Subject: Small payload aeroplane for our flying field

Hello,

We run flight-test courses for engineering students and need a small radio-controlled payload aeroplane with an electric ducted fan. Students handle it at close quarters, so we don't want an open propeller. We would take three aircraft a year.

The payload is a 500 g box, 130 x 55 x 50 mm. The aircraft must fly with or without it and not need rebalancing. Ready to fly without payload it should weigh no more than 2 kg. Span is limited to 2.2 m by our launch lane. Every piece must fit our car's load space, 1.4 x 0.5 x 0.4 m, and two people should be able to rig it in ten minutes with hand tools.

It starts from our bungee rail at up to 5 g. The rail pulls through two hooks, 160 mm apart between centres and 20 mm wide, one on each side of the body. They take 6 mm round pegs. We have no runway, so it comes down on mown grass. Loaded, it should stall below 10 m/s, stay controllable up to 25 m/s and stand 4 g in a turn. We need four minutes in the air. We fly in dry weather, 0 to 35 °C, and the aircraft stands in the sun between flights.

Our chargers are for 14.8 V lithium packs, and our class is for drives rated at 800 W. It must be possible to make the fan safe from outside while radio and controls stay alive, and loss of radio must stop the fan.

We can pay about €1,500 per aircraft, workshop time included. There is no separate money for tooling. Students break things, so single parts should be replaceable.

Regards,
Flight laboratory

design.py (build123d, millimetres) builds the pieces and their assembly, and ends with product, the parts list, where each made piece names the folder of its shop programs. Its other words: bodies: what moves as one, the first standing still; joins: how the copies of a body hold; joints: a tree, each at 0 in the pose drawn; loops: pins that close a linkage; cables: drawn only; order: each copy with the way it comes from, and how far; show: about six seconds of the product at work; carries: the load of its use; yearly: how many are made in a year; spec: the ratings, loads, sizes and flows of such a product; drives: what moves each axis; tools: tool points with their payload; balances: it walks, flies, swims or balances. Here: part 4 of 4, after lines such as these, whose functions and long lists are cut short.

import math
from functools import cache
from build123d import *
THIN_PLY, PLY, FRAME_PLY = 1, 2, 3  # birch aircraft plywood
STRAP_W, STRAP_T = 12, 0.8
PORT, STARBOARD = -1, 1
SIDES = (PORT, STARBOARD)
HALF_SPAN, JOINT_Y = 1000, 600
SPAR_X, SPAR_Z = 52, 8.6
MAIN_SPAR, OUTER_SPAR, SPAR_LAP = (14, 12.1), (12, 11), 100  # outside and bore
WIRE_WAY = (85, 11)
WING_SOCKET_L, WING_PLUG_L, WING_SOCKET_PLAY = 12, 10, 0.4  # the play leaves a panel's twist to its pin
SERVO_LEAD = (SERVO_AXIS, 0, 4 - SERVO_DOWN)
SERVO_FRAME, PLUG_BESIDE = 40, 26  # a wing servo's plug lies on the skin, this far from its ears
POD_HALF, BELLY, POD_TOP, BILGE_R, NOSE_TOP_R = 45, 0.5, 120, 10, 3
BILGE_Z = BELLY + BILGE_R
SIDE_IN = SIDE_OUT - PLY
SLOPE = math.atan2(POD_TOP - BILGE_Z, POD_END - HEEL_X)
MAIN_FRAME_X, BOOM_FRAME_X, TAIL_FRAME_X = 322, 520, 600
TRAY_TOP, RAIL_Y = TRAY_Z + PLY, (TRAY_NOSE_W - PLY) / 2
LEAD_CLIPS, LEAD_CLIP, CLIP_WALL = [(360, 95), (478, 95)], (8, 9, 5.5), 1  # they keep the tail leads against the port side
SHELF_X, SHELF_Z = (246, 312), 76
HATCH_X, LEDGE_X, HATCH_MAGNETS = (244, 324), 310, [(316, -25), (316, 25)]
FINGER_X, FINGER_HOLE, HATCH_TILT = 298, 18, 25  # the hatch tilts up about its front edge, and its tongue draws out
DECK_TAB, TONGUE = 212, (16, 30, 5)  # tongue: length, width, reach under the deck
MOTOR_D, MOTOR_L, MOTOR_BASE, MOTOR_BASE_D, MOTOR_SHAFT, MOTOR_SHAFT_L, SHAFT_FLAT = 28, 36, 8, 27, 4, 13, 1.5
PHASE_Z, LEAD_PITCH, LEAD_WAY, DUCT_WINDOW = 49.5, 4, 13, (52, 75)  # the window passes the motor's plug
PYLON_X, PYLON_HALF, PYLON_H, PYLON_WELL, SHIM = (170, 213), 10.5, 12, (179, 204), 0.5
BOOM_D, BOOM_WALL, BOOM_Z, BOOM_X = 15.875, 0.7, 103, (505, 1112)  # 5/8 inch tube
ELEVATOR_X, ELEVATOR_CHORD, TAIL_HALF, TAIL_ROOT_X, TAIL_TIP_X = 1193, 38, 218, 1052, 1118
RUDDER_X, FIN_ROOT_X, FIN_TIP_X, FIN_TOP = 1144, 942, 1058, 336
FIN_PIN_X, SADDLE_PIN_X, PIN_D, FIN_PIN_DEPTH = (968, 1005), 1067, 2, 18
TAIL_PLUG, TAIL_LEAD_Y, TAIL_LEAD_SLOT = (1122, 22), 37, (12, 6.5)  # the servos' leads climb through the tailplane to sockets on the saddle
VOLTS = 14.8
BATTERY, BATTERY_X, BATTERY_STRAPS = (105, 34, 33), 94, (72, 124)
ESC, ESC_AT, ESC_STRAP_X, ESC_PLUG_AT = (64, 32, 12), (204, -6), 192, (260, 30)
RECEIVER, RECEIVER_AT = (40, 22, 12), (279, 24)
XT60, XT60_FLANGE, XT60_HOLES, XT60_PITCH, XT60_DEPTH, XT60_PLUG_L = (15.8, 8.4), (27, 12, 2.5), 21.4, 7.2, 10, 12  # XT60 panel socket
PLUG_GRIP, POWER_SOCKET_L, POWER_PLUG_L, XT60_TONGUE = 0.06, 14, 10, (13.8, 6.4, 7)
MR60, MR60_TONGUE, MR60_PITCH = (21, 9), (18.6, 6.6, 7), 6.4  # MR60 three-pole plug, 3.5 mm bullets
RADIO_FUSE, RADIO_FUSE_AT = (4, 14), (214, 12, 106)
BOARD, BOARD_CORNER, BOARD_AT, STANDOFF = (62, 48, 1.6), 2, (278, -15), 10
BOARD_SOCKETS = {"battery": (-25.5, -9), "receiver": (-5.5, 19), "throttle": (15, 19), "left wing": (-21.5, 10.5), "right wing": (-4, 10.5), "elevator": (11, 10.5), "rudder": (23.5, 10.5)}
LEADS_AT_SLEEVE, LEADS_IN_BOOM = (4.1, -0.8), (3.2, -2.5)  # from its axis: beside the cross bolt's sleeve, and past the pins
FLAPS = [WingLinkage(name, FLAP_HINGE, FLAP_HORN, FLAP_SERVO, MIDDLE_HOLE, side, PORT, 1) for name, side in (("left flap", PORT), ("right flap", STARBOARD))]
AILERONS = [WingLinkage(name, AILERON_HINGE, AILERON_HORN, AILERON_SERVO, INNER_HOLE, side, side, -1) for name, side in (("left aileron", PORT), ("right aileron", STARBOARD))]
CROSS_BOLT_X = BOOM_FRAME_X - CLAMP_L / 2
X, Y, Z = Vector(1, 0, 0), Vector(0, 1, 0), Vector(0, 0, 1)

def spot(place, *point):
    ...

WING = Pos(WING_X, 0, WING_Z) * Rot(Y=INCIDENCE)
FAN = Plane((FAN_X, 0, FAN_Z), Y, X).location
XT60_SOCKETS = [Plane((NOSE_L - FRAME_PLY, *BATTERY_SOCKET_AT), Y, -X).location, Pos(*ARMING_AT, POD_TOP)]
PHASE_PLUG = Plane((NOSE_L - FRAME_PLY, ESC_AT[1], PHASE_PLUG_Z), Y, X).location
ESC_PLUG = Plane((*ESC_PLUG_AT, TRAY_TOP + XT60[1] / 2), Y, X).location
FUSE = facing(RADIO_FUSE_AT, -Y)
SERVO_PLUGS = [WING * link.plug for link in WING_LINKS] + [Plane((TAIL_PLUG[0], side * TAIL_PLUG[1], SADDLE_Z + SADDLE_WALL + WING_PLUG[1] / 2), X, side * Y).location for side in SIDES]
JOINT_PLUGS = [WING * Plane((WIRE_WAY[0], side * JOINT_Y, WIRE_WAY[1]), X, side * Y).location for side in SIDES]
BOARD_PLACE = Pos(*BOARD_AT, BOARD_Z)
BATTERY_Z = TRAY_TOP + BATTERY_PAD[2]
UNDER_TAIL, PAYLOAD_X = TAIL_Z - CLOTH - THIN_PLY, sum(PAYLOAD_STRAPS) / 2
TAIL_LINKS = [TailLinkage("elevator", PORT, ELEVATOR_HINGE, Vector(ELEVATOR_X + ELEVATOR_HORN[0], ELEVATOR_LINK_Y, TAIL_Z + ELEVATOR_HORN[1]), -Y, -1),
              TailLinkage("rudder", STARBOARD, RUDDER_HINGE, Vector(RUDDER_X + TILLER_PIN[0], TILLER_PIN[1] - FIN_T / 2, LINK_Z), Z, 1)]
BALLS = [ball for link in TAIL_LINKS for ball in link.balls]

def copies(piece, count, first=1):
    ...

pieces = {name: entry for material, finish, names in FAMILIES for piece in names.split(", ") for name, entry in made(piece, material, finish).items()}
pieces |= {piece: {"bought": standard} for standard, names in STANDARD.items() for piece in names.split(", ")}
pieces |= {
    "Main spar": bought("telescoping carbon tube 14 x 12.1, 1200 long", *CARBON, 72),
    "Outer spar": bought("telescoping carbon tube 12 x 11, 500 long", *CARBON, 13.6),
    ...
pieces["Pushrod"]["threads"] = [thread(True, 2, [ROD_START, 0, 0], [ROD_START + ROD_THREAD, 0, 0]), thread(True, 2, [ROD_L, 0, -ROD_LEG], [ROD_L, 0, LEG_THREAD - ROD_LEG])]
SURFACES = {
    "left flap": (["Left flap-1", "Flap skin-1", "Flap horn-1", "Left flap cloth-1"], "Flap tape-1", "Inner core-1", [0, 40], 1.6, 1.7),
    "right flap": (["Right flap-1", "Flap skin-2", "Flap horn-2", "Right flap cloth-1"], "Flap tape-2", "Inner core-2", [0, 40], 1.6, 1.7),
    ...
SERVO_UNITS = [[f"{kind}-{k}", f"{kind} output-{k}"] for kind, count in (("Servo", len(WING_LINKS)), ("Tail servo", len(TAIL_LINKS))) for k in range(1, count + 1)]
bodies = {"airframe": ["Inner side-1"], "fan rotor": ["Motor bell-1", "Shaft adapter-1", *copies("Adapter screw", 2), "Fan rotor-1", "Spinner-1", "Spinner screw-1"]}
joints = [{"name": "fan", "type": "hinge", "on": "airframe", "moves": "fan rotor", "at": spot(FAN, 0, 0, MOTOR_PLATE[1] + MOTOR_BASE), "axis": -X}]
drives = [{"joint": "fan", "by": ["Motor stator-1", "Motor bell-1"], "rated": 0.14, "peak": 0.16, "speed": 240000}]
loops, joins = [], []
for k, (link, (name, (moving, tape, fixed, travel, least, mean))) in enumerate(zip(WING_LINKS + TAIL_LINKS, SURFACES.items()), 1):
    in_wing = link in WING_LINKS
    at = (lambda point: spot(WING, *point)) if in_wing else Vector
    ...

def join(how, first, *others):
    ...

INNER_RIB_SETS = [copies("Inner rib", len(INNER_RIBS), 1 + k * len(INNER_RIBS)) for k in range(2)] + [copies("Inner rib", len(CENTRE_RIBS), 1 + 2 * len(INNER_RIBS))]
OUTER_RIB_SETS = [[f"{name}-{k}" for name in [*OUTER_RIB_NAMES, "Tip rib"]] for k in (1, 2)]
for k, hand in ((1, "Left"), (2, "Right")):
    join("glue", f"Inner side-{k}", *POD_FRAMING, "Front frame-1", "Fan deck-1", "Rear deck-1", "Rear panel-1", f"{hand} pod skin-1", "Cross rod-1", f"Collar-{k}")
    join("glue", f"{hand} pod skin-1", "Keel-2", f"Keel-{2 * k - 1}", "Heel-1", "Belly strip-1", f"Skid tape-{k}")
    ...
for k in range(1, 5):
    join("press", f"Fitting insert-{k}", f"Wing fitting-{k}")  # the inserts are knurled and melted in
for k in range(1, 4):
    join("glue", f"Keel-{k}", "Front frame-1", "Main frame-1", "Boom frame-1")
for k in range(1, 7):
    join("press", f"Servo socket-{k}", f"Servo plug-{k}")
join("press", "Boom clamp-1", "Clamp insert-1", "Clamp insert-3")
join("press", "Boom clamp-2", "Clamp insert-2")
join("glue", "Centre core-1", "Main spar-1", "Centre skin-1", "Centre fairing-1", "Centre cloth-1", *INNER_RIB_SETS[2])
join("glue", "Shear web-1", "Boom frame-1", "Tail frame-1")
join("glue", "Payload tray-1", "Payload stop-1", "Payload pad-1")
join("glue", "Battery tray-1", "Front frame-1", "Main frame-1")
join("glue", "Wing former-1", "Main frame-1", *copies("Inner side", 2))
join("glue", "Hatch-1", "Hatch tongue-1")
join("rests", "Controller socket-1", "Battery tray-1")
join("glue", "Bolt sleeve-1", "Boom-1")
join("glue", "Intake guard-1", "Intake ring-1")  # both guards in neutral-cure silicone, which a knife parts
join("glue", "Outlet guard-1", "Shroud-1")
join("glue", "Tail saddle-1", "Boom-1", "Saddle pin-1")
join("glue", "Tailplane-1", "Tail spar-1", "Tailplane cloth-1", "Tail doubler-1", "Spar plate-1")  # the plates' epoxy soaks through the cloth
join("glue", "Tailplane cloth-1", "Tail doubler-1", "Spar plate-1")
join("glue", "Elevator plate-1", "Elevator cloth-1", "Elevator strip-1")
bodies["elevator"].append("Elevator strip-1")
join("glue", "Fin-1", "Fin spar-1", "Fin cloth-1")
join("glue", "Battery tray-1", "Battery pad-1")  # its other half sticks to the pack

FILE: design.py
join("glue", "Phase plug-1", "Front frame-1")  # in hot-melt glue, like the servos
join("press", "Phase socket-1", "Phase plug-1")  # the plugs hold by their sprung contacts, and pull out by hand
join("press", "Controller socket-1", "Controller plug-1")
join("press", "Power socket-1", "Battery plug-1")
join("press", "Power socket-2", "Arming plug-1")
join("tie", "Controller strap-1", "Speed controller-1")
join("tie", "Receiver strap-1", "Receiver-1")

# Supply and signals
# 14.8 V, 55 A: battery - battery plug (the main switch) - arming plug with a 60 A time-lag fuse in the plus lead - controller plug - speed controller, in 12 AWG silicone wire.
# Fan motor: three phases from the 80 A speed controller through the phase plug, in the same wire; no sensor, no brake. The throttle comes from board socket J7.
# With the nose off, the controller's socket pulls forward off the phase plug, and the controller slides out with its own power plug.
# 5 V, 8 A: step-down converter on the servo board, fed at J1 in 20 AWG from the battery socket, ahead of the arming plug, through a 7 A fuse at the tap and 5 A on the board.
# So radio and surfaces work with the fan disarmed, and go on working if its fuse blows.
# Servos, with their own driver and potentiometer, at stall 1.2 A in the wing and 0.8 A in the tail: left flap and aileron on J3, right on J4, elevator on J5, rudder on J6.
# Receiver: 5 V and seven channels on J2; its failsafe stops the fan. Its two aerials end free, taped to the side at right angles. No two sockets of the board take the same plug.
# Extension leads are laid in the wing before its skins close, and drawn through the boom, on both sides of the cross bolt's sleeve, before their contacts go into their housings.
# Each servo keeps its own plug: in the wing it comes out through the servo's opening, at the tail it drops through the tailplane.
# A bead of hot-melt glue in each grommet takes any pull off the tail leads; it is not drawn
cables = []


def lead(d, finish, *corners):
    """A cable along these corners, each rounded to a little over three diameters."""
    corners = [Vector(corner) for corner in corners]
    ways = [(b - a).normalized() for a, b in zip(corners, corners[1:])]
    through = [(corners[0], ways[0])]
    for corner, before, after in zip(corners[1:], ways, ways[1:]):
        back = 3.25 * d * math.tan(math.radians(before.get_angle(after)) / 2)
        through += [(corner - before * back, before), (corner + after * back, after)]
    cables.append({"d": d, "finish": finish, "through": [["airframe", at, way] for at, way in through + [(corners[-1], ways[-1])]]})


def servo_lead(side, *corners):
    """Ground, 5 V and signal side by side."""
    for k, finish in zip((-1, 0, 1), ("brown rubber", RED_WIRE, "orange rubber")):
        lead(SERVO_WIRE, finish, *[Vector(corner) + Vector(1, side, 1) * k * 0.72 * SERVO_WIRE for corner in corners])


def moved(point, **to):
    return Vector(to.get("x", point.X), to.get("y", point.Y), to.get("z", point.Z))


RED_WIRE, BLACK_WIRE, BLUE_WIRE = "red rubber", "black rubber", "blue rubber"
POWER_WIRE, TAP_WIRE, SERVO_WIRE, AERIAL = 4, 1.6, 1.1, 1.1
pad = {name: spot(BOARD_PLACE, *at, BOARD[2]) for name, at in BOARD_SOCKETS.items()}
minus_in, plus_in, to_arming, from_arming = (spot(place, way * XT60_PITCH / 2, 0, -XT60_DEPTH) for place in XT60_SOCKETS for way in (-1, 1))
esc_front, esc_rear = (Vector(ESC_AT[0] + way * ESC[0] / 2, ESC_AT[1], TRAY_TOP + ESC[2] / 2) for way in (-1, 1))
riser_x, LOOP = (SHELF_X[1] + MAIN_FRAME_X) / 2, 3.5 * POWER_WIRE
for finish, way in ((BLACK_WIRE, -1), (RED_WIRE, 1)):
    plug = spot(XT60_SOCKETS[0], way * XT60_PITCH / 2, 0, XT60_FLANGE[2] + XT60_PLUG_L)
    pack = Vector(BATTERY_STRAPS[1] + STRAP_W, 9 + way * XT60_PITCH / 2, BATTERY_Z + BATTERY[2])
    lead(POWER_WIRE, finish, pack, moved(plug, x=pack.X), plug)
    pole, terminal = spot(ESC_PLUG, way * XT60_PITCH / 2, 0, POWER_PLUG_L), esc_rear - Y * way * 6
    turn_x = pole.X + LOOP + 4 * (1 + way)
    lead(POWER_WIRE, finish, pole, moved(pole, x=turn_x), moved(terminal, x=turn_x), terminal)
for finish, way in (("white rubber", -1), (BLACK_WIRE, 1)):
    throttle, terminal = pad["throttle"] + Vector(1.25, 0.7, 0) * way, esc_rear + Vector(0, 0.7 * way, 4)
    lead(SERVO_WIRE, finish, throttle, moved(throttle, z=104), moved(throttle, x=riser_x, z=104), moved(terminal, x=riser_x), terminal)
minus_out, plus_out = (spot(ESC_PLUG, way * XT60_PITCH / 2, 0, -POWER_SOCKET_L) for way in (-1, 1))
lead(POWER_WIRE, RED_WIRE, plus_in, moved(to_arming, z=plus_in.Z), to_arming)
lead(POWER_WIRE, RED_WIRE, from_arming, moved(plus_out, x=from_arming.X), plus_out)
lead(POWER_WIRE, BLACK_WIRE, minus_in, moved(minus_in, x=212), moved(minus_out, x=212), minus_out)
fuse_in, fuse_out = spot(FUSE, 0, 0, 0), spot(FUSE, 0, 0, RADIO_FUSE[1])
plus_tap, minus_tap, plus_pad, minus_pad = plus_in + Z * 3, minus_in + Z * 3, pad["battery"] - Y * 2, pad["battery"] + Y * 2
lead(TAP_WIRE, RED_WIRE, plus_tap, plus_tap + X * 6, moved(fuse_in, y=plus_tap.Y), fuse_in)
lead(TAP_WIRE, RED_WIRE, fuse_out, moved(fuse_out, y=plus_pad.Y), moved(plus_pad, z=fuse_out.Z), plus_pad)
lead(TAP_WIRE, BLACK_WIRE, minus_tap, minus_tap + X * 22, moved(fuse_in + X * 6, y=minus_tap.Y), moved(fuse_in + X * 6, y=minus_pad.Y), moved(minus_pad, z=fuse_in.Z), minus_pad)
for k, finish in zip((-1, 0, 1), (RED_WIRE, BLACK_WIRE, BLUE_WIRE)):
    socket, plug = (spot(PHASE_PLUG, k * MR60_PITCH, 0, z) for z in (-POWER_SOCKET_L, POWER_PLUG_L))
    terminal, motor = esc_front + Y * k * MR60_PITCH, spot(FAN, k * LEAD_PITCH, 1 - MOTOR_BASE_D / 2, PHASE_Z)
    well = Vector(sum(PYLON_WELL) / 2, motor.Y, POD_TOP + PYLON_H / 2)
    lead(POWER_WIRE, finish, terminal, moved(terminal, x=socket.X - LOOP), socket - X * LOOP, socket)
    lead(POWER_WIRE, finish, plug, plug + X * LOOP, moved(well, x=plug.X + LOOP, z=plug.Z + 2 * LOOP), moved(well, z=POD_TOP), motor - Z * 8, motor)
receiver = Vector(*RECEIVER_AT, SHELF_Z + PLY + RECEIVER[2])
for k, finish in enumerate(["brown rubber", RED_WIRE] + ["orange rubber"] * 7, -4):
    pin, terminal = pad["receiver"] + X * k * 2.5, receiver + X * (k * SERVO_WIRE - 13)
    lead(SERVO_WIRE, finish, pin, moved(pin, z=104), moved(terminal, z=104), terminal)
mast, whip = receiver + Vector(-RECEIVER[0] / 2, 6, -6), receiver + Vector(RECEIVER[0] / 2, 6, -6)
lead(AERIAL, "grey rubber", mast, mast - X * 9, Vector(242, SIDE_IN - 1, mast.Z), Vector(242, SIDE_IN - 1, 50))
lead(AERIAL, "grey rubber", whip, whip + X * 32, Vector(345, SIDE_IN - 1, 70), Vector(380, SIDE_IN - 1, 70))
for side, hand, flap, aileron, socket, tail, tail_plug in zip(SIDES, ("left", "right"), FLAPS, AILERONS, JOINT_PLUGS, TAIL_LINKS, SERVO_PLUGS[4:]):
    wing = lambda x, y, z: spot(WING, x, side * y, z)

    def from_board(start, x, y, height):
        """With a bight of slack, so that the wing lifts clear before it is unplugged."""
        root = wing(x, y, 0)
        return [start, moved(start, z=height), moved(root, x=MAIN_FRAME_X + 14, z=height), moved(root, x=MAIN_FRAME_X + 24, z=height - 25), moved(root, z=height - 25), wing(x, y, 15), wing(x, 80, 15)]

    def to_socket(link, x):
        rear = spot(link.plug, 0, 0, -WING_SOCKET_L)
        turn = rear - X * link.aft * 7
        return [spot(WING, *corner) for corner in (moved(turn, x=x, z=15), moved(turn, z=15), turn, rear)]

    for link in (flap, aileron):
        entry, plug = spot(link.case, *SERVO_LEAD), spot(link.plug, 0, 0, WING_PLUG_L)
        turn_x = entry.X + link.aft * 6
        servo_lead(side, *[spot(WING, *corner) for corner in (plug, moved(plug, x=turn_x), moved(entry, x=turn_x), entry)])
    servo_lead(side, *from_board(pad[f"{hand} wing"] - X * 2, WIRE_WAY[0] - 5, 14, 106.6 - 1.4 * side), *to_socket(flap, WIRE_WAY[0] - 5))
    servo_lead(side, *from_board(pad[f"{hand} wing"] + X * 2, WIRE_WAY[0], 10, 108 - 1.4 * side), wing(WIRE_WAY[0], JOINT_Y - 50, 15), spot(socket, 0, 0, -30), spot(socket, 0, 0, -WING_SOCKET_L))
    servo_lead(side, spot(socket, 0, 0, WING_PLUG_L), spot(socket, 0, 0, 30), wing(WIRE_WAY[0], JOINT_Y + 50, 15), *to_socket(aileron, WIRE_WAY[0]))
    # the tail leads pass the payload's opening along the port side
    start, at_sleeve, in_boom = pad[tail.name], *(Vector(0, side * y, BOOM_Z + z) for y, z in (LEADS_AT_SLEEVE, LEADS_IN_BOOM))
    clips = [Vector(x + way * LEAD_CLIP[0], LEAD_CLIP[2] / 2 - SIDE_IN, z + side * 1.7) for (x, z), way in zip(LEAD_CLIPS, (-1.5, 1))]
    rear, plug, entry = spot(tail_plug, 0, 0, -WING_SOCKET_L), spot(tail_plug, 0, 0, WING_PLUG_L), spot(tail.case, *SERVO_LEAD)
    servo_lead(side, start, moved(start, z=103 + side), moved(start, x=MAIN_FRAME_X, y=-22, z=101 + 2 * side), *clips, moved(at_sleeve, x=BOOM_X[0] - 14 - 2 * side), moved(at_sleeve, x=CROSS_BOLT_X + 15),
               moved(in_boom, x=CROSS_BOLT_X + 45), moved(in_boom, x=SADDLE_PIN_X + 10), moved(rear, x=BOOM_X[1] - 10, y=2 * side), moved(rear, y=2 * side), rear)
    drop = moved(plug, y=side * TAIL_LEAD_Y)
    servo_lead(side, plug, drop, moved(drop, z=entry.Z - 1), moved(entry, y=drop.Y, z=entry.Z - 1), entry)

UP, DOWN, AHEAD, ASTERN = Z, -Z, -X, X
WING_UP, WING_AFT = (spot(WING, *way) - WING.position for way in (Z, X))


def put(what, way=None, travel=30, **more):
    return {"put": [what] if isinstance(what, str) else what, **({"from": way, "travel": travel} if way else {}), **more}


def group(name, *steps):
    return {"group": name, "steps": list(steps)}


def threaded(what):
    return put(what, in_place="threaded")


def laid(cloth):
    return put(f"{cloth} cloth-1", in_place="wound")


def mated(kind, k, way):
    return group(f"{kind} plug {k}", put(f"{kind} socket-{k}"), put(f"{kind} plug-{k}", way))


def power_socket(k, way):
    return [put(f"Power socket-{k}", way), put(copies("Socket screw", 2, 2 * k - 1), way), put(copies("Socket nut", 2, 2 * k - 1), -way, 8)]


def clamp_on(k, frame, inserts):
    return group(f"frame with clamp {k}", put(f"Boom clamp-{k}"), put(inserts, DOWN), put(frame, ASTERN), put(copies("Clamp screw", 2, 2 * k - 1), ASTERN), put(copies("Clamp nut", 2, 2 * k - 1), AHEAD))


def fittings_on(side, first):
    return [*[group(f"fitting {k}", put(f"Wing fitting-{k}"), put(f"Fitting insert-{k}", WING_UP)) for k in (first, first + 1)], put([f"@fitting {k}" for k in (first, first + 1)], side * Y),
            put(copies("Fitting screw", 4, 2 * first - 1), side * Y), put(copies("Fitting nut", 4, 2 * first - 1), -side * Y, 8)]


def ball_link(k, link, way):
    ends = [2 * k - 1, 2 * k]
    return [group(f"{link.name} link", put(f"Link rod-{k}"), *[put(part, link.way * out, 12) for n, out in zip(ends, (-1, 1)) for part in (f"Link nut-{n}", [f"Link socket-{n}", f"Link ball-{n}"])]),
            put(f"@{link.name} link", way, 60),
            *[step for n in ends for head in [BALLS[n - 1].z_axis.direction] for step in (put(f"Ball screw-{n}", head, 12), put(f"Ball nut-{n}", -head, 3))]]


def wing_surface(k, link):
    """The servo's plug is mated outside and tucked in ahead of it; then the surface and its tape, and the rod, which hooks into the arm before its clevis snaps on the horn."""
    (core, skin, horn, cloth), tape = SURFACES[link.name][:2]
    return [mated("Servo", k, link.aft * WING_AFT), put(f"@Servo plug {k}", path=[WING_UP * (PLY + 0.5), link.points * Y * (PLUG_BESIDE - 4.5), WING_UP * -25]),
            group(f"{link.name} servo", put(SERVO_UNITS[k - 1]), put(f"Servo arm-{k}", link.points * Y), put(f"Arm screw-{k}", link.points * Y)), put(f"@{link.name} servo", -WING_UP),
            group(link.name, put(core), put(horn, WING_UP, 40), put(skin, WING_UP), put(cloth, in_place="wound")), put(f"@{link.name}", WING_AFT, 100), put(tape, -WING_UP),
            group(f"{link.name} rod", put(f"Pushrod-{k}"), *[put(f"{part}-{k}", -(WING * link.rod).x_axis.direction, 12) for part in ("Clevis nut", "Clevis")]),
            put(f"@{link.name} rod", link.points * Y, 12, turn={"at": spot(WING, *link.pin), "axis": Y, "angle": 12}), put(f"Rod nut-{k}", -link.points * Y, 8)]


def inner_wing(k, side, hand):
    return [put(f"Root rib-{k}", side * Y, 560), put(f"Inner core-{k}", WING_UP), put(INNER_RIB_SETS[k - 1], -WING_UP),
            group(f"inner rib {k}", put(f"Inner joint rib-{k}"), put([f"Pin pad-{k}", f"Wing socket-{k}", f"Lock seat-{k}"], -side * Y)), put(f"@inner rib {k}", side * Y),
            group(f"inner skin {k}", put(f"{hand} inner skin-1"), put(f"Servo frame-{k}", WING_UP)), put(f"@inner skin {k}", -WING_UP), laid(f"{hand} inner"), *wing_surface(k, FLAPS[k - 1])]


def outer_panel(k, side, hand):
    return group(f"outer panel {k}", put(f"Outer spar-{k}"), put(f"{hand} outer core-1", WING_UP), put(OUTER_RIB_SETS[k - 1], -WING_UP), put(f"End plate-{k}", side * Y),
                 group(f"tongue {k}", put(f"Lock tongue-{k}"), put(f"Lock insert-{k}", -WING_UP)),
                 group(f"outer rib {k}", put(f"Outer joint rib-{k}"), put([f"Pin pad-{k + 2}", f"Wing plug-{k}", f"@tongue {k}"], side * Y), put(f"Panel pin-{k}", -side * Y)),
                 put(f"@outer rib {k}", -side * Y, 120), group(f"outer skin {k}", put(f"Outer skin-{k}"), put(f"Servo frame-{k + 2}", WING_UP)), put(f"@outer skin {k}", -WING_UP),
                 laid(f"{hand} outer"), *wing_surface(k + 2, AILERONS[k - 1]))


HANDS = [(1, PORT, "Left"), (2, STARBOARD, "Right")]
order = [
    # the pod's framing, laid up in one inner side and closed with the other
    put("Inner side-2"),
    clamp_on(1, "Boom frame-1", ["Clamp insert-1", "Clamp insert-3"]), clamp_on(2, "Tail frame-1", "Clamp insert-2"),
    group("shelf", put("Radio shelf-1"), put(copies("Standoff", 4), UP), put(copies("Standoff screw", 4), DOWN)),
    group("payload tray", put("Payload tray-1"), put(["Payload stop-1", "Payload pad-1"], UP)),
    group("ledge", put("Hatch ledge-1"), put(copies("Hatch magnet", 2), UP)),
    group("battery tray", put("Battery tray-1"), put(copies("Battery rail", 2), DOWN), put("Main frame-1", ASTERN)),
    *[put(part, -Y, 100) for part in ("@battery tray", "@frame with clamp 1", "@frame with clamp 2", "@payload tray", "@shelf", "@ledge", "Shear web-1", "Inner side-1")],
    group("front frame", put("Front frame-1"), put(copies("Nose magnet", 2), AHEAD), *power_socket(1, AHEAD)), put("@front frame", AHEAD, 140),
    put("Cross rod-1", -Y, 160), *[put(f"Collar-{k}", side * Y, 70) for k, side, _ in HANDS],
    *fittings_on(PORT, 1), *fittings_on(STARBOARD, 3),
    threaded(copies("Payload strap", 2)), put(copies("Lead clip", 2), Y), put("Receiver-1", UP, 60), threaded("Receiver strap-1"), put("Radio fuse-1", UP),
    put("Servo board-1", UP, 50), put(copies("Board screw", 4), UP, 50),
    put(copies("Keel", 3), DOWN), put("Heel-1", DOWN), put("Rear panel-1", Vector(math.sin(SLOPE), 0, -math.cos(SLOPE))),
    put("Left pod skin-1", -Y, 60), put("Right pod skin-1", Y, 60), put("Belly strip-1", DOWN), put(copies("Skid tape", 2), DOWN),
    # fan
    group("fan deck", put("Fan deck-1"), *power_socket(2, UP), put(copies("Pylon shim", 4), UP), put("Pylon-1", UP), put(copies("Pylon screw", 4), UP), put(copies("Pylon nut", 4), DOWN)),
    put("@fan deck", UP),
    put(["Shroud-1", "Intake ring-1", "Motor stator-1", *copies("Motor screw", 4), *bodies["fan rotor"]], UP), put(copies("Fan bolt", 2), -Y, 60), put(copies("Fan nut", 2), Y, 8),
    put("Intake guard-1", AHEAD), put("Outlet guard-1", ASTERN),
    # the motor's plug has gone down through the pylon, and is drawn into its fork; the controller's power plug is mated ahead of the frame and pushed back in
    put("Phase plug-1", path=[[0, 0, -11], [-150, 0, 0]]),
    put("Speed controller-1", AHEAD, 230), threaded("Controller strap-1"),
    mated("Controller", 1, ASTERN), put("@Controller plug 1", path=[[0, 0, 15], [0, -10, 0], [-230, 0, 0]]), put("Phase socket-1", AHEAD, 150),
    # tail
    group("tail", put("Boom-1"), put("Bolt sleeve-1", UP), put("Grommet-1", AHEAD), put("Grommet-2", ASTERN), put("Tail saddle-1", UP), put("Saddle pin-1", -Y), put(copies("Fin pin", 2), UP),
          *[put(unit, UP) for unit in SERVO_UNITS[4:]], put(copies("Servo socket", 2, 5), UP), put(copies("Servo nut", 4), DOWN), put(copies("Servo screw", 4), UP),
          put(copies("Servo arm", 2, 5), UP), put(copies("Arm screw", 2, 5), UP),
          group("tailplane", put("Tailplane-1"), put("Tail spar-1", UP), laid("Tailplane"), put(["Tail doubler-1", "Spar plate-1"], DOWN), put(copies("Tail spacer", 6), UP)), put("@tailplane", DOWN),
          put(copies("Tail washer", 4) + copies("Spar washer", 2), DOWN), put(copies("Tail bolt", 4) + copies("Spar bolt", 2), DOWN), put(copies("Tail nut", 6), UP), *[put(f"Servo plug-{k + 4}", side * Y, 10) for k, side, _ in HANDS],
          group("fin", put("Fin-1"), put("Fin spar-1", Y), laid("Fin"), put("Fin doubler-1", -Y), put(copies("Fin spacer", 2), Y), put("Fin doubler-2", Y)), put("@fin", UP), put(copies("Fin bolt", 2), -Y), put(copies("Fin nut", 2), Y),
          group("elevator", put("Elevator-1"), laid("Elevator"), put("Elevator plate-1", DOWN), put("Elevator horn-1", UP), put("Elevator strip-1", DOWN)), put("@elevator", ASTERN), put("Elevator tape-1", DOWN), *ball_link(1, TAIL_LINKS[0], UP),
          group("rudder", put("Rudder-1"), laid("Rudder"), put("Tiller-1", DOWN)), put("@rudder", UP, 240), put("Rudder tape-1", -Y), *ball_link(2, TAIL_LINKS[1], ASTERN)),
    put("@tail", ASTERN, 150), put("Cross bolt-1", UP), put(copies("Pinch screw", 2), UP), put(["Rear deck-1", "Wing former-1"], UP),
    # battery, nose and hatch
    put("Battery pad-1", UP, 10), put("Battery-1", path=[[0, 0, 4], [-120, 0, 0]]), threaded(copies("Battery strap", 2)), put("Battery plug-1", AHEAD),
    group("nose", put("Nose-1"), put(copies("Nose pad", 2), ASTERN), put(copies("Nose magnet", 2, 3), ASTERN)), put("@nose", AHEAD, 140),
    group("hatch", put("Hatch-1"), put("Hatch tongue-1", DOWN), put(copies("Hatch magnet", 2, 3), UP)),
    put("@hatch", path=[X.rotate(Axis.Y, -HATCH_TILT) * (TONGUE[2] + 1), UP * 20], turn={"at": [HATCH_X[0], 0, POD_TOP], "axis": -Y, "angle": HATCH_TILT}),
    # wing
    group("inner wing", put("Main spar-1"), put("Centre core-1", WING_UP), put(INNER_RIB_SETS[2], -WING_UP), put("Centre skin-1", -WING_UP), laid("Centre"), put("Centre fairing-1", WING_AFT),
          *[step for hand in HANDS for step in inner_wing(*hand)]),
    put("@inner wing", WING_UP, 60), put(copies("Wing bolt", 4), WING_UP),
    *[outer_panel(*hand) for hand in HANDS], *[put(f"@outer panel {k}", side * Y, SPAR_LAP + 10) for k, side, _ in HANDS], put(copies("Lock screw", 2), -WING_UP),
    put("Arming plug-1", UP, 12),
]

product = {
    "name": "Pod-and-boom ducted-fan UAV",
    "yearly": 3,
    "pieces": pieces,
    "bodies": bodies,
    "joins": joins,
    "joints": joints,
    "loops": loops,
    "drives": drives,
    "tools": [{"on": "Payload tray-1", "at": [PAYLOAD_X, 0, BILGE_Z + PLY], "payload_kg": 0.5}],
    "carries": [{"on": ["Payload tray-1"], "newtons": 20}],  # the payload at four times its weight
    "balances": True,
    "cables": cables,
    "order": order,
    "show": [
        {"move": {"fan": 720, "left flap": 40, "right flap": 40}, "seconds": 1.4},
        {"move": {"fan": 1800, "elevator": -20, "left flap": 15, "right flap": 15}, "seconds": 1, "steady": True},
        {"move": {"fan": 2880, "elevator": -5, "left flap": 0, "right flap": 0, "left aileron": -20, "right aileron": 12, "rudder": -25}, "seconds": 1.2, "steady": True},
        {"move": {"fan": 4320, "left aileron": 12, "right aileron": -20, "rudder": 25}, "seconds": 1.4, "steady": True},
        {"move": {"fan": 5400, "elevator": 20, "left aileron": 0, "right aileron": 0, "rudder": 0}, "seconds": 1, "steady": True},
        {"move": {"fan": 5760, "elevator": 0}, "seconds": 0.6},
    ],
    "spec": {
        "size": [ELEVATOR_X + ELEVATOR_CHORD, 2 * HALF_SPAN, FIN_TOP],
        "grams": 1550,
        "volts": VOLTS,
        "watts": 800,
        "loads": [  # estimates: the tail at 25 m/s, thrust, a launch at 5 g, lift on one wing at 4 g, the battery in a landing at 15 g, and a tug on a wing tip; in flight the aircraft's own mass reacts them all
            {"on": "Tailplane-1", "newtons": 15, "way": -Z},
            {"on": "Fin-1", "newtons": 9, "way": Y},
            {"on": "Shroud-1", "newtons": 13, "way": -X},
            {"on": "Cross rod-1", "newtons": 110, "way": -X},
            {"on": "Main spar-1", "newtons": 44, "way": Z, "at": spot(WING, SPAR_X, 440, SPAR_Z)},
            {"on": "Battery tray-1", "newtons": 35, "way": -Z, "at": [BATTERY_X, 0, TRAY_TOP]},
            {"on": "Outer spar-2", "newtons": 60, "way": Y, "at": spot(WING, SPAR_X, HALF_SPAN, SPAR_Z)},
        ],
    },
}
